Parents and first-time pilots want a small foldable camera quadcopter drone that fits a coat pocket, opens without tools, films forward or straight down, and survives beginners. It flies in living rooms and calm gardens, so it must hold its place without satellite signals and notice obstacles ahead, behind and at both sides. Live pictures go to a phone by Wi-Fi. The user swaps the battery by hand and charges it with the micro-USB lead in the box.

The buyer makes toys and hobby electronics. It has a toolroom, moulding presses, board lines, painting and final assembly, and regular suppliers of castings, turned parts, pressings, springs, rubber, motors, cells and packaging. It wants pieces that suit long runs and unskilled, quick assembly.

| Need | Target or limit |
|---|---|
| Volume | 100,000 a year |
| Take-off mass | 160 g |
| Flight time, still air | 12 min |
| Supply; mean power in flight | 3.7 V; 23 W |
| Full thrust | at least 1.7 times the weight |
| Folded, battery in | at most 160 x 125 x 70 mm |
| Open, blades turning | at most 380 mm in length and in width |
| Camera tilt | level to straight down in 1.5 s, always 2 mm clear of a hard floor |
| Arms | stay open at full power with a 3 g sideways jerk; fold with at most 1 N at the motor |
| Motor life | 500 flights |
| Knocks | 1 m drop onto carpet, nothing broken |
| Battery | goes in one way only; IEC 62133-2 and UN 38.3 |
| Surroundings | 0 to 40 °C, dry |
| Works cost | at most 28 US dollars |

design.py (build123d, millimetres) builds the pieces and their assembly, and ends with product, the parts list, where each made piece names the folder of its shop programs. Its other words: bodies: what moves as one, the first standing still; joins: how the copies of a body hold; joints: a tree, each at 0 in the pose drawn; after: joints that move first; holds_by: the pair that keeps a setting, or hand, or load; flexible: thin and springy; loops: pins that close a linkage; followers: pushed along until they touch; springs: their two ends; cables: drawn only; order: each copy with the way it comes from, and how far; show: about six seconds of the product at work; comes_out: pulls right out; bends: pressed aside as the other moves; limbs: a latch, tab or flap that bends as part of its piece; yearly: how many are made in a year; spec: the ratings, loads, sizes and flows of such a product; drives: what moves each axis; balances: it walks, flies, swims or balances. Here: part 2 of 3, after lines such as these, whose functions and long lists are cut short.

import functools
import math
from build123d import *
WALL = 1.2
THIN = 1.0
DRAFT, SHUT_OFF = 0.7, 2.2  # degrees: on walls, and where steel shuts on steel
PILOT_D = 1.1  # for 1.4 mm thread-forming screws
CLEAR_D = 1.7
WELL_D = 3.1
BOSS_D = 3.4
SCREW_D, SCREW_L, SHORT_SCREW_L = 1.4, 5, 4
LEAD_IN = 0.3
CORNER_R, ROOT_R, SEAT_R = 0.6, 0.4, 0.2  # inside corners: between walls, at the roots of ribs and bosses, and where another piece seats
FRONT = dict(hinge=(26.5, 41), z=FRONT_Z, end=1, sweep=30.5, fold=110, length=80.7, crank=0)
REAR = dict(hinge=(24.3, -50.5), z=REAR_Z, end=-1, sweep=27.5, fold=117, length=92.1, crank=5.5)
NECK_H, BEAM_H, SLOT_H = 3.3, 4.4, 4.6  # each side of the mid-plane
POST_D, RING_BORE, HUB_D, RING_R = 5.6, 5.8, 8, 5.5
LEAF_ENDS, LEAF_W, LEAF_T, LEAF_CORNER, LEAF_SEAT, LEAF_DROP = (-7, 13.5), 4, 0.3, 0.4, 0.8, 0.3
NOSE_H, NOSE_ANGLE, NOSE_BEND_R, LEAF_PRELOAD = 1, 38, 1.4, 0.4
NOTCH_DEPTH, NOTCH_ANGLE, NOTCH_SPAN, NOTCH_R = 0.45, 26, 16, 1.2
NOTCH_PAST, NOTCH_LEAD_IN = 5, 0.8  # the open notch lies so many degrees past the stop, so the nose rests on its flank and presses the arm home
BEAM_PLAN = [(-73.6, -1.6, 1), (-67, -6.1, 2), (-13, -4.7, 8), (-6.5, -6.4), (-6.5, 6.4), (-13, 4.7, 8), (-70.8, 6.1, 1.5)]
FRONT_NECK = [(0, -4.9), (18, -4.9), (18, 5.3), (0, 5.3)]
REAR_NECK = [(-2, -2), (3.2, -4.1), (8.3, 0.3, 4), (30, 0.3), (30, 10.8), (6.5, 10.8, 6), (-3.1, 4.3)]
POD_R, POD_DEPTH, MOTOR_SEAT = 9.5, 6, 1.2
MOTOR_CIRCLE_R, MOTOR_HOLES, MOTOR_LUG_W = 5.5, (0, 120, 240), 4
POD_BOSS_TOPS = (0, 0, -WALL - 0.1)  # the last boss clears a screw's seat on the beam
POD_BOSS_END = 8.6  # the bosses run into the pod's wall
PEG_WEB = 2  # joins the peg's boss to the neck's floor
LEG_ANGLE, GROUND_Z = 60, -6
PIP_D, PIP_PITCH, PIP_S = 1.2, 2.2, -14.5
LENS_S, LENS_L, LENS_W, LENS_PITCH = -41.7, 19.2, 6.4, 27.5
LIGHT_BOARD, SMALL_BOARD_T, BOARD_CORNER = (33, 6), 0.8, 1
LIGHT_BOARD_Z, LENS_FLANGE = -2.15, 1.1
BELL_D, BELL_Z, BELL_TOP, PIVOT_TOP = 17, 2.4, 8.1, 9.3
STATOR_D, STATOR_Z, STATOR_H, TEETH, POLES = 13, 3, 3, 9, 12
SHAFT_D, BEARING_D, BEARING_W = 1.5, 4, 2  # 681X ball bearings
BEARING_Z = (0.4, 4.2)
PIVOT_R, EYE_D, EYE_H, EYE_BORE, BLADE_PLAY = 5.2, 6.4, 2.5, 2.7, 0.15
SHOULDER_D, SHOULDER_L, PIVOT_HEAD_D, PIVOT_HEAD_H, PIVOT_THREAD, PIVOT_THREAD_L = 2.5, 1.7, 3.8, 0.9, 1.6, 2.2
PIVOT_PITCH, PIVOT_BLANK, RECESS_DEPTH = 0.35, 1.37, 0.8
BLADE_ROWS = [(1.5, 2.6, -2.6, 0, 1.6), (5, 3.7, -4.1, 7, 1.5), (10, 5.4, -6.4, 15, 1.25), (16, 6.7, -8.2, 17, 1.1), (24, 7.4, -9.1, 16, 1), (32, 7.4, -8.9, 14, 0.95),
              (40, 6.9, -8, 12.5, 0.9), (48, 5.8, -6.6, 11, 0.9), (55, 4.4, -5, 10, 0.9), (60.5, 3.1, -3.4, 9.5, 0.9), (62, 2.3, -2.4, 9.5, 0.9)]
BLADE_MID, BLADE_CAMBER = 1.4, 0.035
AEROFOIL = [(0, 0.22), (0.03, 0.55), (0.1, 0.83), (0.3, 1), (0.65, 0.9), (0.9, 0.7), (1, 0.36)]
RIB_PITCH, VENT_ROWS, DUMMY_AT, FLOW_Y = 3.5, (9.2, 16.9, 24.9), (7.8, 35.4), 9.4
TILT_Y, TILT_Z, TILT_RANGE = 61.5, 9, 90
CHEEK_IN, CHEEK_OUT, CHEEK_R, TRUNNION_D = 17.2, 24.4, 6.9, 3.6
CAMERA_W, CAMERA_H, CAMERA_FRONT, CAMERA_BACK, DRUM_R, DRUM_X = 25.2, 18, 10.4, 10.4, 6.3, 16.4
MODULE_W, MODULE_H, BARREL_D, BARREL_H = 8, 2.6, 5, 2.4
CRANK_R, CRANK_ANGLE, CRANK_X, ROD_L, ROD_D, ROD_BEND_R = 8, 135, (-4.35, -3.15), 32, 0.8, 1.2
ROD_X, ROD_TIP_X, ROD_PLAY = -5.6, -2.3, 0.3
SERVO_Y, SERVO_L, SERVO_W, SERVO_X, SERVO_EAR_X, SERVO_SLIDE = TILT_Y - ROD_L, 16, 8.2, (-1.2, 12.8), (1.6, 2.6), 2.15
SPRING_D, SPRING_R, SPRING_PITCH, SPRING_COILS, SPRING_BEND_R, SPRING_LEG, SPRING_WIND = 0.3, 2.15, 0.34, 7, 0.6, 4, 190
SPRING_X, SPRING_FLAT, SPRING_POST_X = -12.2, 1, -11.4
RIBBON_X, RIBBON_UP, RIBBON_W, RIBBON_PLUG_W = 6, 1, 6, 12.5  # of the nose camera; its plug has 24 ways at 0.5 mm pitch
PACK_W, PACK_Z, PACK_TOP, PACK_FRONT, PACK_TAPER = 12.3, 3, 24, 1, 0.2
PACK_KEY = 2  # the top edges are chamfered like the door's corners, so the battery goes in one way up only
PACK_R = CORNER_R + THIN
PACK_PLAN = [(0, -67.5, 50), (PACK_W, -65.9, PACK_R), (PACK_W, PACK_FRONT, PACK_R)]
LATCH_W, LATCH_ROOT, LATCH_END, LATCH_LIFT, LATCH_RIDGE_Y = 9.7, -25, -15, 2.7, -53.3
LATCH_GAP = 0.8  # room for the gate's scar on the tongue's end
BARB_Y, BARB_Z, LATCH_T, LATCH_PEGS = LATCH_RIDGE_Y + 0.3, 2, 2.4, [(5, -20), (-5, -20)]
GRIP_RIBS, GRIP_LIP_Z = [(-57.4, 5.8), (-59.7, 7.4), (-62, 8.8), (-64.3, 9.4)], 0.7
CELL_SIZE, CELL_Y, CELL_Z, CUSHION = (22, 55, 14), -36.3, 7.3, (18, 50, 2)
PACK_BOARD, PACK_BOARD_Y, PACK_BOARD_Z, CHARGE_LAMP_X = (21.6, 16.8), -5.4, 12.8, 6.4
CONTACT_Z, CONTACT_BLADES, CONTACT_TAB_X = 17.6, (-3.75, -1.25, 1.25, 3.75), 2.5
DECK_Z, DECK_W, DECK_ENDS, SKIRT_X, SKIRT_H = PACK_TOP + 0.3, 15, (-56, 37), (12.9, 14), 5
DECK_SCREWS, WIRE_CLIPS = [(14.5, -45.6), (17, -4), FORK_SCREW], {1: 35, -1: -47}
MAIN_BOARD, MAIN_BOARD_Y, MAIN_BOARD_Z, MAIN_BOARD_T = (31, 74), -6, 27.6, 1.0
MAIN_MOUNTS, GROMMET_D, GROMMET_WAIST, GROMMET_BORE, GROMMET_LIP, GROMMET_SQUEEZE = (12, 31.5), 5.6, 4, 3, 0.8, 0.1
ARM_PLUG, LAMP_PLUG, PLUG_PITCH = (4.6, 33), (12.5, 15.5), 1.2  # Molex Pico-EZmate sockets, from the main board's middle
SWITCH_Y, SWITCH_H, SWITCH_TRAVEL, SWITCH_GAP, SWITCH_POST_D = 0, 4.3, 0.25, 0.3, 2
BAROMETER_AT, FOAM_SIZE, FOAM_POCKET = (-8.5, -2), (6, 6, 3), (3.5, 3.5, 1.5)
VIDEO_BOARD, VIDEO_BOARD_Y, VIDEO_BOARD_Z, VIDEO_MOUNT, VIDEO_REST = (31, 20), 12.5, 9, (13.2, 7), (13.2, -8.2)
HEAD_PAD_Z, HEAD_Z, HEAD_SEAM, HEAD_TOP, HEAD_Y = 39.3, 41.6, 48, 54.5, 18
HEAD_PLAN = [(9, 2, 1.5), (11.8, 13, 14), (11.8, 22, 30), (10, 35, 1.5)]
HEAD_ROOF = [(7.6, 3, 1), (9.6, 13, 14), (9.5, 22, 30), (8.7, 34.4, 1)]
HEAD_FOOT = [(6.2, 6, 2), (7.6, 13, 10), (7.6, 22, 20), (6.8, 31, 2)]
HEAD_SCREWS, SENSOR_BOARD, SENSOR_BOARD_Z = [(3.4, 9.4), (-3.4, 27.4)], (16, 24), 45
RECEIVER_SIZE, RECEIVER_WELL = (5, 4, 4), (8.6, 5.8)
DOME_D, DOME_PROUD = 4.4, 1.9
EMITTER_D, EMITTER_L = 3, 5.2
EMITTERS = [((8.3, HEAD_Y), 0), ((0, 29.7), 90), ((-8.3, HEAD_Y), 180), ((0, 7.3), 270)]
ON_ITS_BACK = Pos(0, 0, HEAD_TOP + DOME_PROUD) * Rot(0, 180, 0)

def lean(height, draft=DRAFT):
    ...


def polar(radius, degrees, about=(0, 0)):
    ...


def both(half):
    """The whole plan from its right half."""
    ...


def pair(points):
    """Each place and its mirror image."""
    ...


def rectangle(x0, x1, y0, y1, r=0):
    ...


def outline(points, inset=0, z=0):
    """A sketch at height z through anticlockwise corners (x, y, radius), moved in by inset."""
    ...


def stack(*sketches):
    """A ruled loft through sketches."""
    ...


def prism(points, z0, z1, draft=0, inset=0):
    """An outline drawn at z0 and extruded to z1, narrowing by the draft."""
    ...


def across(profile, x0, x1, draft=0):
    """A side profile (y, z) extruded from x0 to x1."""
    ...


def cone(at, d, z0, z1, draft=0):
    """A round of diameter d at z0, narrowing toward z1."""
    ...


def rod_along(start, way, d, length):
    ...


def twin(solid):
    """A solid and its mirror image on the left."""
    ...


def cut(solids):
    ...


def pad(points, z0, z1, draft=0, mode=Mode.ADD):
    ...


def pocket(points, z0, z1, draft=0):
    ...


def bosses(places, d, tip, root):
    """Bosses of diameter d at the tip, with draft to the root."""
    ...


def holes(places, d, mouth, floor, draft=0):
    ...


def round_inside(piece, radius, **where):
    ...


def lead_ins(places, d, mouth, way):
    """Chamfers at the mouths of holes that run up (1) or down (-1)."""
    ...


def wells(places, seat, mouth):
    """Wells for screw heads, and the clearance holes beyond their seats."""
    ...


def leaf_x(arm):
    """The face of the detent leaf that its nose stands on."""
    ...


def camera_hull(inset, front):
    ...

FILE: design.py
CAMERA_PEGS = [(7.4, 6.4), (-9, -5.6)]
CRANK_PIN = (CRANK_R * math.sin(math.radians(CRANK_ANGLE)), -CRANK_R * math.cos(math.radians(CRANK_ANGLE)))  # above and behind the axis
CRANK_FACE = CRANK_PIN[1] - ROD_D / 2 - 0.1


def trunnion_bore():
    return rod_along((-DRUM_X - 1, 0, 0), (1, 0, 0), TRUNNION_D + 0.2, 2 * DRUM_X + 2)


def camera_half(front):
    with BuildPart() as half:
        add(camera_hull(0, front))
        cut(camera_hull(WALL, front))
        cut(trunnion_bore())
        pegs = [(x, -y if front else y) for x, y in CAMERA_PEGS]
        add([cone(at, 3.4, 0, 12, -DRAFT) & camera_hull(THIN / 2, front) for at in pegs])
        if front:
            holes(pegs, 1.5, 0, 2.6)
            lead_ins(pegs, 1.5, 0, 1)
        else:
            add([cone(at, 1.4, 0.1, -1.6) for at in pegs])
    return half.part


def make_camera_front():
    frame = MODULE_W / 2 + 0.1
    with BuildPart() as front:
        add(camera_half(True))
        add(prism(rectangle(-frame, frame, -frame, frame), CAMERA_FRONT - 0.5, CAMERA_FRONT - 3, inset=-WALL))
        pocket(rectangle(-frame, frame, -frame, frame), CAMERA_FRONT - 1.6, CAMERA_FRONT - 4)
        holes([(0, 0)], 8.4, CAMERA_FRONT + 1, CAMERA_FRONT - 0.5)  # lens bezel
        holes([(0, 0)], BARREL_D + 0.2, CAMERA_FRONT, CAMERA_FRONT - 3)

        # A finger on a rib shuts the rod's pin into the crank of the other half
        up = CRANK_PIN[0]
        add(prism(rectangle(*CRANK_X, -CAMERA_H, 0.9 - up), 0, CAMERA_FRONT, -DRAFT) & camera_hull(THIN / 2, True))
        pad(rectangle(*CRANK_X, -1.3 - up, 0.9 - up), 0, 0.03 - CRANK_FACE, DRAFT)
    return front.part


def camera_slots():
    """The slot that the rod swings in, and the one that passes its far pin and the ribbon's plug."""
    return [prism(rectangle(ROD_X - 0.9, CRANK_X[0], -CAMERA_H, CRANK_PIN[0] + 1.2), CRANK_PIN[1] - 0.8, CAMERA_BACK + 1, -SHUT_OFF),
            prism(rectangle(ROD_X, RIBBON_X + RIBBON_W / 2 + 0.8, RIBBON_UP - 0.6, RIBBON_UP + 0.6), 6.6, CAMERA_BACK + 1, -SHUT_OFF)]


def make_camera_back():
    with BuildPart() as back:
        add(camera_half(False))
        rib = prism([(-0.5, -7.6), (0.5, -7.6), (0.9, -4.6), (-0.9, -4.6)], 6, CAMERA_BACK + 1, 1) & rod_along((-2, 0, 0), (1, 0, 0), 2 * CAMERA_BACK + 1, 4)
        add(rib - camera_hull(THIN / 2, False))

        # Crank with an open seat for the rod's pin, and the rib that the spring's leg bears on
        up, behind = CRANK_PIN
        add(prism(rectangle(CRANK_X[0] + 0.07, CRANK_X[1] - 0.05, up - 1.6, up + 2.4), CRANK_FACE, CAMERA_BACK, -DRAFT) & camera_hull(THIN / 2, False))
        seat = ROD_D / 2 + 0.1
        cut(across([(up - seat, CRANK_FACE - 1), (up + seat, CRANK_FACE - 1), (up + seat, behind + seat, 0.45), (up - seat, behind + seat, 0.45)], CRANK_X[0] - 0.3, CRANK_X[1] + 0.3))
        face = SPRING_R + SPRING_D / 2 + 0.01
        add(prism(rectangle(WALL / 2 - DRUM_X, SPRING_X - 1, face, DRUM_R), 2.4, DRUM_R) & camera_hull(THIN / 2, False))
        cut(camera_slots())
    return back.part


SPRING_TANG_Z = SPRING_FLAT + SPRING_D / 2 + 0.01
SPRING_CORNER = math.degrees(math.acos((SPRING_TANG_Z - SPRING_BEND_R) / (SPRING_R - SPRING_BEND_R)))  # from the tang into the coil
SPRING_TANG = (SPRING_R - SPRING_BEND_R) * math.sin(math.radians(SPRING_CORNER))  # half its length
SPRING_TURNS = SPRING_COILS - SPRING_CORNER / 360
SPRING_LEG_X = SPRING_X - SPRING_TURNS * SPRING_PITCH


def make_camera_spring():
    with BuildPart() as spring:
        with BuildLine(Plane.YZ.offset(SPRING_X)) as tang:
            Line((SPRING_TANG, SPRING_TANG_Z), (-SPRING_TANG, SPRING_TANG_Z))
            JernArc((-SPRING_TANG, SPRING_TANG_Z), (-1, 0), SPRING_BEND_R, SPRING_CORNER)
        with BuildSketch(Plane((SPRING_X, SPRING_TANG, SPRING_TANG_Z), z_dir=(0, 1, 0))):
            Circle(SPRING_D / 2)
        sweep(path=tang.line)
        with BuildSketch(Plane.YZ.offset(SPRING_X + SPRING_D / 2 + 0.01)):
            Circle(SPRING_R + SPRING_D / 2 + 0.01)
            Circle(SPRING_R - SPRING_D / 2 - 0.01, mode=Mode.SUBTRACT)
        extrude(amount=SPRING_LEG_X - SPRING_X - SPRING_D - 0.02)
        add(rod_along((SPRING_LEG_X, 0, SPRING_R), (0, -1, 0), SPRING_D, SPRING_LEG))
    return spring.part


def make_camera_module():
    with BuildPart() as module:
        Box(MODULE_W, MODULE_W, MODULE_H, align=(Align.CENTER, Align.CENTER, Align.MAX))
        Cylinder(BARREL_D / 2, BARREL_H, align=(Align.CENTER, Align.CENTER, Align.MIN))
        holes([(0, 0)], 3.6, BARREL_H, BARREL_H - 0.5, 50)
    return module.part


def make_servo_case():
    """A 2 g servo on end; its shaft is the x axis."""
    half = SERVO_W / 2
    with BuildPart() as case:
        add(across(rectangle(-half, half, -half, SERVO_L - half, 0.8), *SERVO_X))
        add(across(rectangle(-3, 3, -half - 2.4, SERVO_L - half + 2.4, 0.5), *SERVO_EAR_X))
        cut(rod_along((SERVO_X[0], 0, 0), (1, 0, 0), 3.1, 4))
    return case.part


def make_servo_horn():
    with BuildPart() as horn:
        with BuildSketch(Plane.YZ.offset(CRANK_X[0])):
            Circle(2.3)
            with Locations(polar(CRANK_R / 2, CRANK_ANGLE)):
                SlotCenterToCenter(CRANK_R, 2.8, rotation=CRANK_ANGLE)
            with Locations(polar(CRANK_R, CRANK_ANGLE)):
                Circle(ROD_D / 2 + 0.05, mode=Mode.SUBTRACT)
        extrude(amount=CRANK_X[1] - CRANK_X[0])
        add(rod_along((SERVO_X[0] + 3.95, 0, 0), (-1, 0, 0), 3, SERVO_X[0] - CRANK_X[1] + 4))
    return horn.part


def make_push_rod():
    """Wire with a straight pin bent at each end; the origin lies on the horn's pin."""
    with BuildPart() as rod:
        with BuildLine() as path:
            FilletPolyline((ROD_TIP_X, 0), (ROD_X, 0), (ROD_X, ROD_L), (ROD_TIP_X, ROD_L), radius=ROD_BEND_R)
        with BuildSketch(Plane.YZ.offset(ROD_TIP_X)):
            Circle(ROD_D / 2)
        sweep(path=path.line)
    return rod.part


# ================================================================ arms; the origin is the hinge, x runs along the beam, and it folds toward -y
def at_motor(arm, points):
    return [(p[0] + arm["length"], p[1] + arm["crank"], *p[2:]) for p in points]


def motor_screws(arm):
    return at_motor(arm, [polar(MOTOR_CIRCLE_R, angle) for angle in MOTOR_HOLES])


def lens_screws(arm):
    return at_motor(arm, [(LENS_S + way * LENS_PITCH / 2, 0) for way in (-1, 1)])


def arm_pegs(arm):
    return at_motor(arm, [(-63.5, -2.2)])


def arm_half(arm, way):
    """What the beam (1) and its cover (-1) share: ring, neck and hollow beam."""
    neck, beam = FRONT_NECK if arm is FRONT else REAR_NECK, at_motor(arm, BEAM_PLAN)
    with BuildPart() as half:
        loft([outline(beam), outline(beam, 0.08, way * (NECK_H + 0.1)), outline(beam, 0.85, way * BEAM_H)], ruled=True)
        pad(neck, 0, way * NECK_H, 1)
        add(cone((0, 0), 2 * RING_R, 0, way * NECK_H, 1))
        channel = at_motor(arm, [(-66, -5.6), (-14, -4.7), (-14, 4.7), (-66, 5.9)])
        cut(stack(outline(channel, THIN), outline(channel, THIN + 0.06, way * (NECK_H - 0.3)), outline(channel, THIN + 0.4, way * (BEAM_H - THIN))))
        cut(prism(neck, 0, way * (NECK_H - WALL), 1, WALL) - cone((0, 0), HUB_D, -4, 4))
        pocket(at_motor(arm, rectangle(-16, -POD_R - 0.2 if way > 0 else -7, -3.5, 3.5)), 0, way * (NECK_H - THIN - 0.1), 1)
        holes([(0, 0)], RING_BORE, way * (NECK_H - LEAD_IN), 0, -0.55)
        holes([(0, 0)], RING_BORE, way * (NECK_H - LEAD_IN), way * NECK_H, -45)
    return half.part


def wire_groove():
    """The wires' way round the hub"""
    return cone((0, 0), 2 * RING_R + 1.2, 0, NECK_H - WALL)


def arm_beam(arm):
    motor = at_motor(arm, [(0, 0)])
    with BuildPart() as beam:
        add(arm_half(arm, 1))
        cut(wire_groove() - cone((0, 0), HUB_D, -1, 4))
        add(cone(motor[0], 2 * POD_R, 0, NECK_H, 1))
        ramp = [(arm["length"] - 14.5, BEAM_H + 0.1), (arm["length"] - POD_R - 0.5, NECK_H - 0.02), (arm["length"] + 12, NECK_H - 0.02), (arm["length"] + 12, BEAM_H + 0.1)]
        cut(Plane.XZ * prism(ramp, -20, 20))
        holes(motor, 2 * (POD_R - THIN), MOTOR_SEAT, BEAM_H, 0)
        holes(motor, 4.4, 0, MOTOR_SEAT)
        # The last of its screws holds the motor to the open beam, between two pins, while the leads are laid in
        add(cone(motor_screws(arm)[-1], BOSS_D + 0.2, 0, -WALL))
        bosses(at_motor(arm, [(MOTOR_CIRCLE_R, side * (MOTOR_LUG_W / 2 + 0.7)) for side in (1, -1)]), 1.2, MOTOR_SEAT + 1, MOTOR_SEAT - 0.1)
        holes(motor_screws(arm), CLEAR_D, -WALL, MOTOR_SEAT)
        pocket(at_motor(arm, rectangle(-8.2, -5.2, -1.6, 1.6, 0.8)), 0, MOTOR_SEAT)  # for the phase wires
        bosses(lens_screws(arm), BOSS_D, LIGHT_BOARD_Z + SMALL_BOARD_T, BEAM_H - 0.6)
        holes(lens_screws(arm), PILOT_D, LIGHT_BOARD_Z, 2.4)
        bosses(arm_pegs(arm), BOSS_D, 0, BEAM_H - 0.6)
        holes(arm_pegs(arm), 1.5, 0, 2.4)
        lead_ins(arm_pegs(arm), 1.5, 0, 1)
    return beam.part


def leg(arm):
    """The long leg of a front pod, or the fin of a rear one; x points away from the motor's axis."""
    tip = GROUND_Z - arm["z"]
    if arm is FRONT:
        return stack(outline(rectangle(2, 8.4, -2.9, 2.9, 1.4), 0, 0.5 - POD_DEPTH), outline(rectangle(5, 8, -2.3, 2.3, 1), 0, tip + 0.5), outline(rectangle(5, 8, -2.3, 2.3, 1), 0.5, tip))
    flare = [outline([(x0, -w0, 0.5), (x1, -w1, 0.6), (x1, w1, 0.6), (x0, w0, 0.5)], 0, z) for x0, w0, x1, w1, z in ((-0.7, 1.2, 8.2, 4, 0.5 - POD_DEPTH), (0.9, 1, 8, 1.7, -1.3 - POD_DEPTH))]
    return stack(*flare, outline(rectangle(4.6, 7.6, -0.9, 0.9, 0.5), 0, tip))


def detent_notch():
    """A shallow V along x that seats the leaf's nose on its flanks, with round shoulders and a lead-in at the ring's lower face"""
    flank, span = math.radians(NOTCH_ANGLE), math.radians(NOTCH_SPAN)
    apex = RING_R - NOTCH_DEPTH - (NOSE_BEND_R + LEAF_T) * (1 / math.cos(flank) - 1)
    half = (RING_R - apex * math.cos(span)) / (math.tan(flank) * math.cos(span) + math.sin(span))
    shoulder = (apex + half * math.tan(flank), half)
    run_out = polar(2.2, 90 + NOTCH_SPAN, shoulder)
    left = [(RING_R + 2, run_out[1]), run_out, (*shoulder, NOTCH_R)]
    plan = [*left, (apex, 0, NOTCH_R), *((x, -y, *r) for x, y, *r in reversed(left))]

    def level(deeper, z):
        return outline([(x - deeper, *rest) for x, *rest in plan], z=z)

    return stack(level(0.02, 0.1), level(0.02 + lean(NECK_H, 1), 0.6 - NECK_H), level(NOTCH_LEAD_IN, -0.1 - NECK_H))


def arm_cover(arm):
    motor = at_motor(arm, [(0, 0)])
    lens = at_motor(arm, [(LENS_S, 0)])[0]
    foot = Pos(*motor[0]) * Rot(0, 0, LEG_ANGLE)
    with BuildPart() as cover:
        add(arm_half(arm, -1))
        cut([Rot(0, 0, 180 - arm["sweep"] + turn) * detent_notch() for turn in (-NOTCH_PAST, arm["fold"])])
        add([cone(motor[0], 2 * POD_R, 0, 0.8 - POD_DEPTH, 1), cone(motor[0], 2 * (POD_R - lean(POD_DEPTH - 0.8, 1)), 0.8 - POD_DEPTH, -POD_DEPTH, 40)])
        add(foot * leg(arm))
        holes(motor, 2 * (POD_R - THIN - 0.1), 0, THIN - POD_DEPTH, 1)
        pocket(at_motor(arm, rectangle(-12, -7, -3.5, 3.5)), 0, -(NECK_H - THIN - 0.1), 1)
        if arm is FRONT:
            cut(foot * stack(outline(rectangle(3.2, 7.2, -1.7, 1.7, 0.6), 0, -4), outline(rectangle(5.1, 7, -1.2, 1.2, 0.4), 0, -21)))
            cut(foot * prism(rectangle(5.9, 7.1, -1.4, 1.4, 0.4), GROUND_Z - arm["z"], GROUND_Z - arm["z"] + 0.25, 20))
        for angle, top in zip(MOTOR_HOLES, POD_BOSS_TOPS):
            add(Pos(*motor[0]) * Rot(0, 0, angle) * prism([(2.9, -2.6, 2.5), (POD_BOSS_END, -2.6), (POD_BOSS_END, 2.6), (2.9, 2.6, 2.5)], 0.5 - POD_DEPTH, top, DRAFT))
        wells(motor_screws(arm), -WALL, -POD_DEPTH - 0.5)
        bosses(lens_screws(arm), WELL_D + 1.9, LIGHT_BOARD_Z, 0.6 - BEAM_H)
        wells(lens_screws(arm), THIN - BEAM_H, -BEAM_H - 0.5)
        with BuildSketch(Plane.XY.offset(-BEAM_H)):
            with Locations(lens):
                SlotOverall(LENS_L + 0.2, LENS_W + 0.2)
        extrude(amount=THIN, mode=Mode.SUBTRACT)
        bosses(arm_pegs(arm), 2.6, 0, 0.6 - BEAM_H)
        u, v = arm_pegs(arm)[0]
        pad(rectangle(u - PEG_WEB, u, v - PEG_WEB / 2, v + PEG_WEB / 2), WALL - NECK_H, 0.6 - BEAM_H, -DRAFT)
        add(cone(arm_pegs(arm)[0], 1.4, -0.1, 1.6))
    return cover.part


def other_hand(part):
    with BuildPart() as mirrored:
        add(part)
        mirror(about=Plane.XZ, mode=Mode.REPLACE)
    return mirrored.part


def marked(part, first, pips, root, tip):
    with BuildPart() as piece:
        add(part)
        bosses([(first[0] + PIP_PITCH * k, first[1]) for k in range(pips)], PIP_D, tip, root)
    return piece.part


@functools.cache
def plain_cover(end):
    return arm_cover(FRONT if end > 0 else REAR)


def marked_cover(name):
    arm = ARMS[name]
    cover = plain_cover(arm["end"])
    return marked(cover if arm["hand"] > 0 else other_hand(cover), (arm["length"] + PIP_S, arm["hand"] * arm["crank"]), 1 if arm["spin"] > 0 else 2, 0.3 - BEAM_H, -0.25 - BEAM_H)


@functools.cache
def make_front_right_beam():
    return arm_beam(FRONT)


@functools.cache
def make_rear_left_beam():
    return arm_beam(REAR)


def make_front_left_beam():
    return other_hand(make_front_right_beam())


def make_rear_right_beam():
    return other_hand(make_rear_left_beam())


def make_front_right_cover():
    return marked_cover("front right")


def make_front_left_cover():
    return marked_cover("front left")


def make_rear_right_cover():
    return marked_cover("rear right")


def make_rear_left_cover():
    return marked_cover("rear left")


def make_arm_lens():
    """z = 0 lies on the light board; it shines along z."""
    skin = BEAM_H + LIGHT_BOARD_Z
    with BuildPart() as lens:
        with BuildSketch():
            RectangleRounded(LENS_L + 2.6, LENS_W + 0.4, 1.5)
        extrude(amount=LENS_FLANGE)
        with BuildSketch():
            SlotOverall(LENS_L, LENS_W)
        extrude(amount=skin + 0.3)
        with BuildSketch(Plane.XY.offset(skin + 0.3)):
            SlotOverall(LENS_L, LENS_W)
        extrude(amount=1.2, taper=48)
        with BuildSketch():
            SlotOverall(LENS_L - 2.2, LENS_W - 2.2)
        extrude(amount=skin + 0.2, taper=3, mode=Mode.SUBTRACT)
    return lens.part


def bare_board(size, thickness, mounts=(), mount_d=CLEAR_D):
    with BuildPart() as board:
        with BuildSketch():
            RectangleRounded(*size, BOARD_CORNER)
            if mounts:
                with Locations(*mounts):
                    Circle(mount_d / 2, mode=Mode.SUBTRACT)
        extrude(amount=thickness)
    return board.part


def make_light_board():
    return bare_board(LIGHT_BOARD, SMALL_BOARD_T, pair([(LENS_PITCH / 2, 0)]))


# ================================================================ outrunner motor 1303; z = 0 is its seat
def make_motor_base():
    with BuildPart() as base:
        with BuildSketch():
            Circle(4.2)
            with PolarLocations(MOTOR_CIRCLE_R / 2, len(MOTOR_HOLES)):
                SlotCenterToCenter(MOTOR_CIRCLE_R, MOTOR_LUG_W)
            with PolarLocations(MOTOR_CIRCLE_R, len(MOTOR_HOLES)):
                Circle(SCREW_D / 2, mode=Mode.SUBTRACT)
        extrude(amount=2)
        add(cone((0, 0), BEARING_D + 1, 2, BEARING_Z[1] + BEARING_W))
        holes([(0, 0)], BEARING_D - 0.8, 0, BELL_TOP)
        holes([(0, 0)], BEARING_D, 0, BEARING_Z[0] + BEARING_W)
        holes([(0, 0)], BEARING_D, BEARING_Z[1], BELL_TOP)
    return base.part


def make_motor_stator():
    with BuildPart() as stator:
        with BuildSketch(Plane.XY.offset(STATOR_Z)):
            Circle(STATOR_D / 2)
            Circle(STATOR_D / 2 - 0.5, mode=Mode.SUBTRACT)
            with PolarLocations(STATOR_D / 2, TEETH, 180 / TEETH):
                Rectangle(2, 1, mode=Mode.SUBTRACT)
            with PolarLocations(4.5, TEETH):
                Rectangle(3.4, 1)
            Circle(3.3)
            Circle(BEARING_D / 2 + 0.5, mode=Mode.SUBTRACT)
        extrude(amount=STATOR_H)
    return stator.part


def make_motor_winding():
    with BuildPart() as winding:
        with BuildSketch(Plane.YZ.offset(3.4)) as turn:
            with Locations((0, STATOR_Z + STATOR_H / 2)):
                RectangleRounded(2.3, STATOR_H + 1.5, 0.9)
                Rectangle(1, STATOR_H, mode=Mode.SUBTRACT)
        coil = extrude(turn.sketch, 2.4, mode=Mode.PRIVATE)
        with PolarLocations(0, TEETH):
            add(coil)
        add(cone((0, 0), 7.6, STATOR_Z - 0.7, STATOR_Z - 0.3) - cone((0, 0), 6.2, 0, STATOR_Z))  # star point
    return winding.part


def make_motor_bearing():
    with BuildPart() as bearing:
        add(cone((0, 0), BEARING_D, 0, BEARING_W))
        holes([(0, 0)], SHAFT_D + 0.04, 0, BEARING_W)
        for z in (0, BEARING_W - 0.15):
            cut(cone((0, 0), BEARING_D - 0.7, z, z + 0.15) - cone((0, 0), SHAFT_D + 0.7, z, z + 0.15))  # shields
    return bearing.part

def make_motor_bell():
    with BuildPart() as bell:
        add(cone((0, 0), BELL_D, BELL_Z, BELL_TOP))
        chamfer(bell.edges().group_by(Axis.Z)[-1], 0.4)
        holes([(0, 0)], BELL_D - 1.4, BELL_Z, BELL_TOP - 1)
        with BuildSketch(Plane.XY.offset(BELL_TOP - 1)):
            Circle(BELL_D / 2 - 1.5)
            Rectangle(BELL_D, 2.6, mode=Mode.SUBTRACT)
            Rectangle(1.5, BELL_D, mode=Mode.SUBTRACT)
            Circle(2.2, mode=Mode.SUBTRACT)
        extrude(amount=1, mode=Mode.SUBTRACT)
        add([cone(at, 4, BELL_TOP - 1, PIVOT_TOP) for at in pair([(PIVOT_R, 0)])])
        holes(pair([(PIVOT_R, 0)]), PIVOT_THREAD, BELL_TOP - 1, PIVOT_TOP)
        add([cone((0, 0), SHAFT_D, -0.4, BELL_TOP + 0.2), cone((0, 0), 2.2, BEARING_Z[1] + BEARING_W + 0.03, BELL_TOP)])
        add(cone((0, 0), 2.8, BEARING_Z[0] - 0.3, BEARING_Z[0] - 0.05))  # retaining clip
    return bell.part


def make_motor_magnets():
    with BuildPart() as magnets:
        add(cone((0, 0), BELL_D - 1.4, STATOR_Z - 0.3, STATOR_Z + STATOR_H + 0.3))
        holes([(0, 0)], STATOR_D + 0.5, 0, BELL_TOP)
        with PolarLocations(STATOR_D / 2, POLES):
            Box(2, 0.6, 2 * BELL_TOP, mode=Mode.SUBTRACT)
    return magnets.part


# ================================================================ blades; the origin is the pivot, the span runs along x
def camber_point(row, share):
    """The camber line at a share of the chord behind the leading edge."""
    x, lead, trail, pitch, _ = row
    chord = lead - trail
    camber = BLADE_CAMBER * chord * min(pitch / 9, 1)
    return Vector(x, lead - share * chord, BLADE_MID + math.tan(math.radians(pitch)) * (0.5 - share) * chord + 4 * share * (1 - share) * camber)


def blade_section(row):
    """A round nose and a thin tail, each with a small land for the mould's parting."""
    upper, lower = ([camber_point(row, share) + Vector(0, 0, way * row[-1] * depth / 2) for share, depth in AEROFOIL] for way in (1, -1))
    return Face(Wire([Edge.make_spline(upper), Edge.make_line(upper[-1], lower[-1]), Edge.make_spline(lower[::-1]), Edge.make_line(lower[0], upper[0])]))


@functools.cache
def plain_blade():
    """Turns anticlockwise, seen from above."""
    with BuildPart() as blade:
        loft([blade_section(row) for row in BLADE_ROWS])
        add(cone((0, 0), EYE_D, 0, EYE_H))
        holes([(0, 0)], EYE_BORE, 0, EYE_H)
        holes([(0, 0)], PIVOT_HEAD_D + 0.4, SHOULDER_L - BLADE_PLAY, EYE_H)
    return blade.part


def make_blade_a():
    return marked(plain_blade(), (5, 0), 1, BLADE_MID + 0.3, EYE_H + 0.3)


def make_blade_b():
    return marked(other_hand(plain_blade()), (5, 0), 2, BLADE_MID + 0.3, EYE_H + 0.3)


def cross_recess(span=2.2, blade=0.55):
    a, b = span / 2, blade / 2
    return [(round(x, 3), round(y, 3)) for turn in range(4) for u, v in ((a, -b), (a, b), (b, b)) for x, y in [polar(u, 90 * turn, polar(v, 90 * turn + 90))]]


def make_blade_screw():
    """A shoulder screw; z = 0 is the shoulder's seat on the bell."""
    with BuildPart() as screw:
        add([cone((0, 0), PIVOT_THREAD, -PIVOT_PITCH, -PIVOT_THREAD_L), cone((0, 0), PIVOT_BLANK, 0, -PIVOT_PITCH)])
        add([cone((0, 0), SHOULDER_D, 0, SHOULDER_L), cone((0, 0), PIVOT_HEAD_D, SHOULDER_L, SHOULDER_L + PIVOT_HEAD_H)])
        chamfer(screw.edges().group_by(Axis.Z)[-1], 0.25)
        pocket(cross_recess(), SHOULDER_L + PIVOT_HEAD_H, SHOULDER_L + PIVOT_HEAD_H - RECESS_DEPTH)
    return screw.part


def pan_screw(length, point):
    """A 1.4 mm pan head screw with a cross recess; z = 0 is under the head."""
    with BuildPart() as screw:
        with BuildSketch(Plane.XZ):
            with BuildLine():
                Polyline((0.95, 1.1), (0, 1.1), (0, -length), (SCREW_D / 2 - point / 2, -length), (SCREW_D / 2, point - length), (SCREW_D / 2, 0), (1.35, 0), (1.35, 0.6))
                TangentArc((1.35, 0.6), (0.95, 1.1), tangent=(0, 1))
            make_face()
        revolve(axis=Axis.Z)
        pocket(cross_recess(1.6, 0.4), 1.1, 0.4)
    return screw.part


def make_tapping_screw():
    return pan_screw(SCREW_L, 1.1)


def make_washer_screw():
    """Its washer is wider than the board's hole."""
    with BuildPart() as screw:
        add([pan_screw(SHORT_SCREW_L, 0.6), cone((0, 0), GROMMET_WAIST + 1, 0, 0.35)])
    return screw.part


def make_motor_screw():
    return pan_screw(SHORT_SCREW_L, 0.2)


# ================================================================ battery
PACK_SEAM, LATCH_ROOF = PACK_Z + WALL, CELL_Z - THIN


def pack_notches():
    """Openings in the case for the connector and over the latch."""
    return [prism(rectangle(-7, 7, PACK_FRONT - 3, PACK_FRONT + 2), PACK_SEAM - 1, CONTACT_Z + 2.7, SHUT_OFF), prism(rectangle(-10.2, 10.2, -70, -63), PACK_SEAM - 1, LATCH_ROOF)]


def pack_hull(inset):
    rim, knee, roof = (both([PACK_PLAN[0], *((x, y, r + more) for x, y, r in PACK_PLAN[1:])]) for more in (0, 0.4, PACK_KEY + 0.4))
    return stack(outline(rim, inset, PACK_SEAM - inset), outline(knee, inset + PACK_TAPER, PACK_TOP - PACK_KEY - 0.4 * inset), outline(roof, PACK_TAPER + PACK_KEY + 0.4 * inset, PACK_TOP - inset))


def charger_vents(xs):
    """Slots under and over the charger"""
    return [rectangle(x - 0.6, x + 0.6, PACK_BOARD_Y + 1, PACK_FRONT - PACK_KEY - 1.2, 0.5) for x in xs]


def make_battery_case():
    board_top = PACK_BOARD_Z + PACK_BOARD[1] / 2
    with BuildPart() as case:
        add(pack_hull(0))
        fillet(case.edges().filter_by(Plane.XY).filter_by_position(Axis.Z, PACK_TOP - PACK_KEY, PACK_TOP), PACK_R)
        cut(pack_hull(THIN))
        round_inside(case, CORNER_R)
        cut(pack_notches())
        for vent in charger_vents((-7.8, -5.4, 5.4, 7.8)):
            pocket(vent, PACK_TOP - THIN, PACK_TOP)

        # Slotted guides for the board
        back, face = PACK_BOARD_Y - SMALL_BOARD_T - 0.1, PACK_BOARD_Y + 0.1
        add(twin(prism(rectangle(PACK_BOARD[0] / 2 - 0.9, PACK_W, back - THIN, face + THIN), board_top - 2, PACK_TOP, -DRAFT) & pack_hull(THIN / 2)))
        cut(prism(rectangle(-PACK_W, PACK_W, back, face), board_top + 0.1, board_top - 2.5) & pack_hull(THIN))
    return case.part


def latch_room(grow=0):
    """The open channel under the cell's floor that the latch works in."""
    return prism(rectangle(-LATCH_W - 0.45, LATCH_W + 0.45, -80, LATCH_END + LATCH_GAP), PACK_Z - 0.5, LATCH_ROOF + grow, SHUT_OFF if grow else DRAFT, -grow)


def make_battery_base():
    cell_front = CELL_Y + CELL_SIZE[1] / 2 + 0.4
    with BuildPart() as base:
        pad(both(PACK_PLAN), PACK_Z, PACK_SEAM)
        cut(across([(PACK_FRONT - 2.2, PACK_Z - 0.1), (PACK_FRONT + 0.2, PACK_Z - 0.1), (PACK_FRONT + 0.2, PACK_Z + 0.9)], -PACK_W - 1, PACK_W + 1))  # lead-in

        # The cell's flat floor, raised over the latch; its sides register in the case
        add(prism(both(PACK_PLAN), PACK_SEAM, CELL_Z, DRAFT, THIN + 0.1) & prism(rectangle(-20, 20, -80, cell_front), PACK_SEAM, CELL_Z, DRAFT))
        cut([latch_room(), prism(rectangle(-LATCH_W - 0.45, LATCH_W + 0.45, LATCH_END + LATCH_GAP + WALL, cell_front - WALL), PACK_Z - 0.5, LATCH_ROOF, DRAFT)])

        # A frame and two pegs that the latch is welded to
        frame = rectangle(-LATCH_W - 0.8, LATCH_W + 0.8, LATCH_ROOT, LATCH_END + LATCH_GAP + WALL / 2)
        pad(frame, PACK_Z + LATCH_T, LATCH_ROOF + 0.1)
        pocket(rectangle(1 - LATCH_W, LATCH_W - 1, LATCH_ROOT + 1.5, LATCH_END - 1.2, 0.5), PACK_Z, LATCH_ROOF)
        bosses(LATCH_PEGS, 1.8, PACK_Z + 0.2, LATCH_ROOF + 0.1)

        # The wall under the connector, the board's rests, and windows for the charging socket, its lamp and air
        loft([outline(rectangle(-half, half, PACK_FRONT - 1.3, PACK_FRONT - 0.02), inset, z) for half, inset, z in ((6.85, 0, PACK_SEAM), (6.6, 0.14, CONTACT_Z - 2.7))])
        add(twin(prism(rectangle(6, 10, PACK_BOARD_Y - 1.5, PACK_BOARD_Y + 0.7), PACK_SEAM, PACK_BOARD_Z - PACK_BOARD[1] / 2 - 0.03)))
        pocket(rectangle(-4.4, 4.4, PACK_BOARD_Y - 0.4, PACK_BOARD_Y + 3.4, 0.8), PACK_Z, PACK_SEAM)
        holes([(CHARGE_LAMP_X, PACK_BOARD_Y + 2)], 1.4, PACK_Z, PACK_SEAM)
        for vent in charger_vents((-9, -6.4, 9)):
            pocket(vent, PACK_Z, PACK_SEAM)
    return base.part


def make_latch_tongue():
    plan, thumb, pad_front = both(PACK_PLAN), both([(LATCH_W, -72), (LATCH_W, -63), (8.2, -55)]), -55.3
    with BuildPart() as tongue:
        # The tongue thickens toward its root
        spine = [(-68, PACK_Z), (LATCH_END, PACK_Z), (LATCH_END, PACK_Z + LATCH_T), (LATCH_ROOT, PACK_Z + LATCH_T), (LATCH_RIDGE_Y, PACK_SEAM + 0.1), (-68, PACK_SEAM - 0.25)]
        add(across(spine, -LATCH_W, LATCH_W) & prism(plan, 0, CELL_Z))
        holes(LATCH_PEGS, 2, PACK_Z, PACK_Z + LATCH_T)

        # Thumb pad with its curved ribs, a lip to pull on, and the barb that drops behind the belly's ridge
        add(across([(-68, 2.6), (pad_front, 1.2), (pad_front, PACK_Z + 0.5), (-68, PACK_Z + 0.5)], -10, 10) & prism(thumb, 0, 5) & prism(plan, 0, 5))
        for y, half in GRIP_RIBS:
            top = 0.6 + (pad_front - y) * 0.11
            arc = cone((0, y + 22), 45, PACK_Z, top) - cone((0, y + 22), 43, PACK_Z, top)
            add(arc & prism(rectangle(-half, half, y - 2, y + 4), 0, 5) & prism(thumb, 0, 5, inset=0.2))
        add((prism(plan, GRIP_LIP_Z, PACK_Z) - prism(plan, 0, 5, inset=THIN)) & prism(rectangle(-LATCH_W, LATCH_W, -72, -63), 0, 5))
        add(across([(BARB_Y, PACK_Z + 0.1), (BARB_Y, BARB_Z), (BARB_Y + 0.8, BARB_Z), (BARB_Y + 3.2, PACK_Z + 0.1)], -4, 4))
    return tongue.part


def make_cell():
    with BuildPart() as cell:
        Box(*CELL_SIZE, align=(Align.CENTER, Align.CENTER, Align.MIN))
        fillet(cell.edges().filter_by(Axis.Y), 1.5)
    return cell.part


def make_cell_cushion():
    with BuildPart() as cushion:
        Box(*CUSHION, align=(Align.CENTER, Align.CENTER, Align.MIN))
    return cushion.part


def make_battery_board():
    return bare_board(PACK_BOARD, SMALL_BOARD_T)


def make_battery_socket():
    """Four-way blade socket, 2.5 mm pitch; z = 0 lies on its board."""
    depth = PACK_FRONT - PACK_BOARD_Y - 0.2
    with BuildPart() as socket:
        Box(12, 5, depth, align=(Align.CENTER, Align.CENTER, Align.MIN))
        with Locations(*[(x, 0, depth) for x in CONTACT_BLADES]):
            Box(0.8, 3.2, 4.8, align=(Align.CENTER, Align.CENTER, Align.MAX), mode=Mode.SUBTRACT)
        for x in CONTACT_BLADES:
            pocket(rectangle(x - 0.8, x + 0.8, -2, 2), depth, depth - 0.5, 45)  # lead-in
    return socket.part


CONTACT_Y = (PACK_FRONT + 1.6, PACK_FRONT + 5.6)


def make_contact_block():
    """Four-way blade plug, 2.5 mm pitch; each pair of blades ends in one solder tab."""
    with BuildPart() as block:
        pad(rectangle(-6.5, 6.5, *CONTACT_Y), CONTACT_Z - 2.6, DECK_Z)
        add(twin(prism(rectangle(CONTACT_TAB_X - 1.4, CONTACT_TAB_X + 1.4, CONTACT_Y[1], CONTACT_Y[1] + 3), CONTACT_Z - 0.3, CONTACT_Z + 0.3)))
        for x in CONTACT_BLADES:
            add(across([(-3.2, CONTACT_Z - 1.2, 0.8), (CONTACT_Y[0], CONTACT_Z - 1.2), (CONTACT_Y[0], CONTACT_Z + 1.2), (-3.2, CONTACT_Z + 1.2, 0.8)], x - 0.3, x + 0.3))
    return block.part


# ================================================================ deck and boards
BOARD_MOUNTS = pair([(MAIN_MOUNTS[0], way * MAIN_MOUNTS[1]) for way in (-1, 1)])
DECK_POSTS = [(x, y + MAIN_BOARD_Y) for x, y in BOARD_MOUNTS]
BOARD_TOP = MAIN_BOARD_Z + MAIN_BOARD_T
GROMMET_TOP, CLIP_Z = BOARD_TOP + GROMMET_LIP - GROMMET_SQUEEZE, BOARD_TOP - 0.4


def make_deck():
    top, skirt, y0, y1 = DECK_Z + THIN, DECK_Z - SKIRT_H, *CONTACT_Y
    (rear, middle, front), (inner, outer) = DECK_SCREWS, SKIRT_X
    with BuildPart() as deck:
        with BuildSketch(Plane.XY.offset(DECK_Z)):
            add(outline(both([(outer, DECK_ENDS[0], 2), (outer, rear[1] - 2, 0.5), (rear[0] + 2, rear[1] - 2, 1.5), (rear[0] + 2, rear[1] + 2, 1.5), (DECK_W, rear[1] + 4, 1),
                              (DECK_W, middle[1] - 5, 1), (middle[0] + 1.7, middle[1] - 2, 1), (middle[0] + 1.7, middle[1] + 2, 1), (DECK_W, middle[1] + 5, 1),
                              (DECK_W, DECK_ENDS[1], 1), (front[0] + 2.2, front[1] + 2.2, 1.8), (front[0] - 2.2, front[1] + 2.2, 1.8), (front[0] - 5, DECK_ENDS[1], 1)])))
            with Locations((0, -34), (0, -20.5), (0, -7), (0, 16.5)):
                RectangleRounded(17, 10.5, 2, mode=Mode.SUBTRACT)
            with Locations(*pair(DECK_SCREWS)):
                Circle(CLEAR_D / 2, mode=Mode.SUBTRACT)
        extrude(amount=THIN, dir=(0, 0, 1))

        # Posts pass through the grommets, and the screws tighten on them
        seat = MAIN_BOARD_Z - GROMMET_LIP
        bosses(DECK_POSTS, GROMMET_WAIST + 1, seat, top - 0.1)
        add([cone(at, GROMMET_BORE, seat - 0.1, GROMMET_TOP, 0.55) for at in DECK_POSTS])
        bosses([(0, SWITCH_Y)], SWITCH_POST_D, MAIN_BOARD_Z - 0.2, top - 0.1)  # takes a hard press of the power button

        # Clips grip each arm's wires between their loop and their plug
        for x, y in pair([(ARM_PLUG[0], y) for y in WIRE_CLIPS.values()]):
            pad(rectangle(x - 1.8, x + 1.8, y - 0.8, y + 0.8), top - 0.1, CLIP_Z + 2.8, DRAFT)
            pocket(rectangle(x - 0.62, x + 0.62, y - 1, y + 1), CLIP_Z, CLIP_Z + 3)

        # Skirts stiffen the deck from screw to screw; their ramps centre the battery before it meets the plug
        guide = PACK_W - 0.05
        ramps = [(inner, -2), (guide, -2.6), (guide, -9), (inner, -15), (inner, -25), (guide, -26), (guide, -30), (inner, -36), (inner, rear[1] + 2.4)]
        add(twin(prism([(outer, rear[1] + 2.4), (outer, DECK_ENDS[1] - 0.5), (inner, DECK_ENDS[1] - 0.5), *ramps], DECK_Z, skirt, DRAFT)))

        # Housing of the contact block, tied to the skirts by two bulkheads
        for y in (y0 - 1.35, y1 + 0.1):
            add(Plane.XZ * prism(both([(7.8, CONTACT_Z - 2.6), (inner + 0.3, skirt + 0.3), (inner + 0.3, DECK_Z)]), 0, -20) & prism(rectangle(-20, 20, y, y + 1.2), DECK_Z, CONTACT_Z - 3, 0.55))
        pad(rectangle(-7.85, 7.85, y0 - 1.4, y1 + 1.35, 0.6), DECK_Z, CONTACT_Z - 2.6, DRAFT)

        # Two saddles over the servo, with the nose camera's ribbon between them, and a finger that keeps it on the rod's pin
        back, half = TILT_Z - SERVO_W / 2 + SERVO_L + 0.03, SERVO_W / 2 + 0.08
        saddle = [(SERVO_Y + y, z) for y, z in both([(half, back), (half + 0.03, back - 1.6), (half + 0.4, back - 2.2), (half + 1.3, back - 2.2), (half + 1.4, DECK_Z)])]
        for x in (SERVO_EAR_X[0] - 1.25, RIBBON_X + RIBBON_W / 2 + 1):
            add(across(saddle, x - 1, x + 2) & prism(rectangle(x, x + 1.2, SERVO_Y - 8, SERVO_Y + 8), DECK_Z, back - 3, DRAFT))
        round_inside(deck, CORNER_R, y=(y0 - 1, y1 + 1), z=(CONTACT_Z, DECK_Z - 1), longer=SKIRT_H + 1)
        round_inside(deck, ROOT_R, x=(0, inner + 0.1), y=(y0 - 0.5, y1 + 0.5), z=DECK_Z)
        round_inside(deck, CORNER_R, z=DECK_Z)
        round_inside(deck, ROOT_R, z=top)
        loft([outline(rectangle(inner + side - 0.05, outer + 0.3, SERVO_Y - 2.5, SERVO_Y + 2.5), lean(DECK_Z - z, 0.55), z) for side, z in ((0, DECK_Z), (0, TILT_Z + 1.5), (0.4, TILT_Z))], ruled=True)

        # The posts' pilot holes, and the contact block's seat with its windows
        holes(DECK_POSTS, PILOT_D, GROMMET_TOP, DECK_Z - 0.3, 0.55)
        pocket(rectangle(-6.55, 6.55, y0 - 0.05, y1 + 0.05), DECK_Z, CONTACT_Z - 3, -DRAFT)
        pocket(rectangle(-4.6, 4.6, PACK_FRONT - 1, y1 + 2), CONTACT_Z + 3, CONTACT_Z - 3, -DRAFT)
    return deck.part


def make_main_board():
    return bare_board(MAIN_BOARD, MAIN_BOARD_T, BOARD_MOUNTS, GROMMET_WAIST)


def make_video_board():
    return bare_board(VIDEO_BOARD, SMALL_BOARD_T, pair([VIDEO_MOUNT]))


def make_grommet():
    """z = 0 is the board's underside."""
    with BuildPart() as grommet:
        add(cone((0, 0), GROMMET_D, -GROMMET_LIP, MAIN_BOARD_T + GROMMET_LIP))
        cut(cone((0, 0), GROMMET_D + 1, 0, MAIN_BOARD_T) - cone((0, 0), GROMMET_WAIST, 0, MAIN_BOARD_T))
        holes([(0, 0)], GROMMET_BORE, -GROMMET_LIP, MAIN_BOARD_T + GROMMET_LIP)
    return grommet.part


def make_foam_pad():
    """Shades the barometer from light and the rotors' wash; only its rim is glued, so the port breathes through the open cells."""
    with BuildPart() as foam:
        Box(*FOAM_SIZE, align=(Align.CENTER, Align.CENTER, Align.MIN))
        Box(*FOAM_POCKET, align=(Align.CENTER, Align.CENTER, Align.MIN), mode=Mode.SUBTRACT)
    return foam.part


def make_switch_body():
    with BuildPart() as body:
        Box(6, 6, 3.5, align=(Align.CENTER, Align.CENTER, Align.MIN))
        with GridLocations(7.4, 4.5, 2, 2):
            Box(1.6, 0.7, 0.3, align=(Align.CENTER, Align.CENTER, Align.MIN))
        holes([(0, 0)], 3.6, 3.5, 2.7 - SWITCH_TRAVEL)
    return body.part


def make_switch_button():
    with BuildPart() as button:
        add(cone((0, 0), 3.5, 2.7, SWITCH_H))
        chamfer(button.edges().group_by(Axis.Z)[-1], 0.15)
    return button.part


def make_lamp():
    """A 3 mm lamp with its leads cropped; the flange stands on z = 0."""
    with BuildPart() as lamp:
        add(cone((0, 0), EMITTER_D, 0, EMITTER_L))
        fillet(lamp.edges().group_by(Axis.Z)[-1], 1.4)
        add(cone((0, 0), EMITTER_D + 0.8, 0, 1))
        with GridLocations(0, 2.54, 1, 2):
            Box(0.5, 0.5, 1.5, align=(Align.CENTER, Align.CENTER, Align.MAX))
    return lamp.part


# ================================================================ obstacle head
def head_hull(inset, way):
    """The cap (1) or the base (-1), moved in by inset."""
    if way > 0:
        return stack(outline(both(HEAD_PLAN), inset, HEAD_SEAM - inset), outline(both(HEAD_PLAN), inset + 0.06, HEAD_SEAM + 2.2 - 0.2 * inset),
                     outline(both(HEAD_ROOF), inset, HEAD_TOP - 0.4 - 0.8 * inset), outline(both(HEAD_ROOF), 0.5 + 0.8 * inset, HEAD_TOP - inset))
    return stack(outline(both(HEAD_PLAN), inset, HEAD_SEAM + inset), outline(both(HEAD_PLAN), inset + 0.1, SENSOR_BOARD_Z - 0.6 + 0.4 * inset), outline(both(HEAD_FOOT), 0.5 * inset, HEAD_Z + inset))


def emitter_ports():
    return [rod_along((*polar(1, angle, at), HEAD_SEAM), (*polar(1, angle), 0), EMITTER_D + 0.1, 8) for at, angle in EMITTERS]


def make_head_cap():
    with BuildPart() as cap:
        add(head_hull(0, 1))
        cut([head_hull(THIN, 1), *emitter_ports()])

        # A well down to the board hides the receiver from the emitters, and holds the board
        (x, y), foot = (side / 2 for side in RECEIVER_WELL), SENSOR_BOARD_Z + SMALL_BOARD_T + 0.03
        well = rectangle(-x, x, HEAD_Y - y, HEAD_Y + y, 0.5)
        add(prism(well, foot, HEAD_TOP - 0.5, -DRAFT, -THIN))
        cut(prism(well, HEAD_TOP - THIN, foot, -DRAFT, 0.1))
        holes([(0, HEAD_Y)], DOME_D + 0.1, HEAD_TOP - 2, HEAD_TOP)
    return cap.part


def make_receiver_dome():
    """A light guide, black to the eye; its conical dimple turns echoes from all sides down onto the receiver. z = 0 is the flange's seat."""
    top = THIN + DOME_PROUD
    with BuildPart() as dome:
        add(cone((0, 0), DOME_D, 0, top))
        fillet(dome.edges().group_by(Axis.Z)[-1], 0.8)
        add([cone((0, 0), DOME_D + 1, 0, -THIN), cone((0, 0), DOME_D - 0.6, -THIN, -3, 2)])
        holes([(0, 0)], 2.6, top, top - 1.2, 45)
    return dome.part


def make_head_base():
    with BuildPart() as base:
        add(head_hull(0, -1))
        cut([head_hull(THIN, -1), *emitter_ports()])
        pad(rectangle(-3, 3, HEAD_Y - 4, HEAD_Y + 4, 1.2), HEAD_Z, HEAD_Z - 2.4)  # spigot
        pocket(rectangle(-2, 2, HEAD_Y - 3, HEAD_Y + 3, 0.4), HEAD_Z + THIN, HEAD_Z - 2.4, DRAFT)
        for y, inward in ((HEAD_PLAN[0][1], 1), (HEAD_PLAN[-1][1], -1)):  # tongues that locate the cap
            root, tip = (rectangle(4, 7, *sorted((y + inward * wall, y + inward * 2.3))) for wall in (THIN / 2, THIN + 0.1))
            add([*twin(prism(root, HEAD_SEAM, HEAD_Z, -DRAFT) & head_hull(THIN / 2, -1)), *twin(prism(tip, HEAD_SEAM, HEAD_SEAM + 1, 2))])
        bosses(HEAD_SCREWS, BOSS_D, SENSOR_BOARD_Z, HEAD_Z + 0.5)
        holes(HEAD_SCREWS, PILOT_D, HEAD_Z, SENSOR_BOARD_Z, 0)
        bosses([(-x, y) for x, y in HEAD_SCREWS], BOSS_D - 0.8, SENSOR_BOARD_Z, HEAD_Z + 0.5)
        add([cone((-x, y), CLEAR_D - 0.15, SENSOR_BOARD_Z, SENSOR_BOARD_Z + 1.1) for x, y in HEAD_SCREWS])
    return base.part


SENSOR_MOUNTS = [(-x, y - HEAD_Y) for x, y in HEAD_SCREWS]
LEAD_PITCH, LEAD_SETBACK = 2.54, 1.4


def make_sensor_board():
    return bare_board(SENSOR_BOARD, SMALL_BOARD_T, SENSOR_MOUNTS)


def make_emitter():
    """An infrared lamp that looks along x, its leads bent down to the board."""
    drop = HEAD_SEAM - SENSOR_BOARD_Z - SMALL_BOARD_T
    with BuildPart() as emitter:
        add(make_lamp().rotate(Axis.Y, 90))
        with Locations((-LEAD_SETBACK, 0, 0.25)), GridLocations(0, LEAD_PITCH, 1, 2):
            Box(0.5, 0.5, drop + 0.25, align=(Align.CENTER, Align.CENTER, Align.MAX))
    return emitter.part


def make_receiver():
    """Everlight IRM-H638T, which looks up; z = 0 lies on the board."""
    width, depth, height = RECEIVER_SIZE
    with BuildPart() as receiver:
        add(cone((0, 0), depth - 0.4, 0, height))
        fillet(receiver.edges().group_by(Axis.Z)[-1], 1.6)
        Box(width, depth, height - 1.8, align=(Align.CENTER, Align.CENTER, Align.MIN))
        with GridLocations(width + 0.8, LEAD_PITCH, 2, 2):
            Box(1, 0.5, 0.4, align=(Align.CENTER, Align.CENTER, Align.MIN))
    return receiver.part


# ================================================================ places
# Each arm: its kind, side (1 right), hand (1 as drawn, -1 mirrored), spin (1 anticlockwise from above), and how rotor and blades lie
ARMS = {"front right": dict(FRONT, side=1, hand=1, spin=1, rotor=153, blades=(-119, -111)),
        "front left": dict(FRONT, side=-1, hand=-1, spin=-1, rotor=6, blades=(-119, -25)),
        "rear right": dict(REAR, side=1, hand=-1, spin=-1, rotor=110, blades=(-75, -100)),
        "rear left": dict(REAR, side=-1, hand=1, spin=1, rotor=80, blades=(-38, -93))}
BLADE_LAG, BLADE_LEAD, PACK_TRAVEL = -127, 131, 70  # a blade swings until it meets the other's eye
UP, DOWN, FORWARD, BACK = (0, 0, 1), (0, 0, -1), (0, 1, 0), (0, -1, 0)
TURN_OVER, FACE_FORWARD, FACE_BACK = Rot(180, 0, 0), Rot(-90, 0, 0), Rot(90, 0, 0)
TILT_AXIS, SERVO_AXIS = (0, TILT_Y, TILT_Z), (0, SERVO_Y, TILT_Z)
HORN_PIN = (sum(CRANK_X) / 2, SERVO_Y - CRANK_PIN[1], TILT_Z + CRANK_PIN[0])
CAMERA_PIN = (HORN_PIN[0], HORN_PIN[1] + ROD_L, HORN_PIN[2])


def place(*at):
    return ON_ITS_BACK * Pos(*at)


def point(*at, on=ON_ITS_BACK):
    return [round(v, 3) for v in (on * Pos(*at)).position]


def way(direction):
    return [-direction[0], direction[1], -direction[2]]


def arm_place(arm):
    heading = arm["end"] * arm["sweep"]
    return place(arm["side"] * arm["hinge"][0], arm["hinge"][1], arm["z"]) * Rot(0, 0, heading if arm["side"] > 0 else 180 - heading)


def along_arm(arm, s, v, z):
    """A place on an arm, measured from its motor."""
    return arm_place(arm) * Pos(arm["length"] + s, arm["hand"] * (arm["crank"] + v), z)


def motor_place(arm):
    return along_arm(arm, 0, 0, MOTOR_SEAT)


def rotor_place(arm):
    return motor_place(arm) * Rot(0, 0, arm["rotor"])


def pivot_place(arm, k):
    return rotor_place(arm) * Rot(0, 0, 180 * k) * Pos(PIVOT_R, 0, PIVOT_TOP)


def blade_places(spin):
    return [pivot_place(arm, k) * Pos(0, 0, 0.02) * Rot(0, 0, arm["blades"][k]) for arm in ARMS.values() if arm["spin"] == spin for k in (0, 1)]


def lens_places(lens):
    x, y, z = lens["at"]
    return [place(side * x, y, z) * (FACE_FORWARD if y > 0 else FACE_BACK) * Rot(0, 0, 90 - 90 * side) for side in (1, -1)]


def lamp_places(lens):
    return [at * Pos(lens["lamp"], 0, lens["socket"] - EMITTER_L - 0.05) for at in lens_places(lens)]


def leaf_place(arm):
    origin = arm["side"] * (leaf_x(arm) - LEAF_T), arm["hinge"][1], arm["z"] - LEAF_DROP - LEAF_W / 2
    return ON_ITS_BACK * Plane(origin, x_dir=FORWARD, z_dir=(arm["side"], 0, 0)).location


# ================================================================ wiring
# Solder holes and sockets, each from its board's middle
SUPPLY_PADS, ANTENNA_PAD = [(0, 19.5), (0, 23.7)], (14.1, -3)
VIDEO_PLUG, SERVO_PLUG, HEAD_PLUG, SH_PITCH = (10.2, 7), (-10.2, 7), (0, 13.3), 1  # JST SH sockets of 4, 3 and 5 ways
LIGHT_BOARD_PADS = [(-6.6, 1.1), (-6.6, -1.1)]
VIDEO_INLET, NOSE_SOCKET, FLOW_SOCKET, WIFI_AT = (-6.8, 6.3), (RIBBON_X, -2.5), (-7, FLOW_Y - VIDEO_BOARD_Y), (1.5, 0)
CELL_PADS, THERMISTOR_PADS, SENSOR_INLET, SENSOR_PITCH = [(8.6, 5.5), (-8.6, 5.5)], [(-3.6, 0.5), (-1.8, 0.5)], (0, -5.2), 1.6
CORES = ("red", "black", "yellow", "white")
LAMP_LANES = {1: 16.8, -1: 16.2}  # x of the lamps' leads; the tail's run inside the keepers of the rear detent leaves


def wire(d, colour, *legs):
    """A cable through (body, place) points, each heading from its neighbour before to the one after."""
    spots = [Vector(at) for _, at in legs]
    heads = [(spots[min(k + 1, len(spots) - 1)] - spots[max(k - 1, 0)]).normalized() for k in range(len(spots))]
    return {"d": d, "finish": f"{colour} plastic", "through": [[body, list(at), [round(v, 3) for v in head]] for (body, at), head in zip(legs, heads)]}


def fixed(*spots, body="frame"):
    return [(body, point(*at)) for at in spots]


def lead(colours, *spots):
    """Cores side by side; a spot is x, y, z and the step in x and y from core to core."""
    steps = [k - (len(colours) - 1) / 2 for k in range(len(colours))]
    return [wire(0.55, colour, *fixed(*[(x + k * dx, y + k * dy, z) for x, y, z, dx, dy in spots])) for k, colour in zip(steps, colours)]
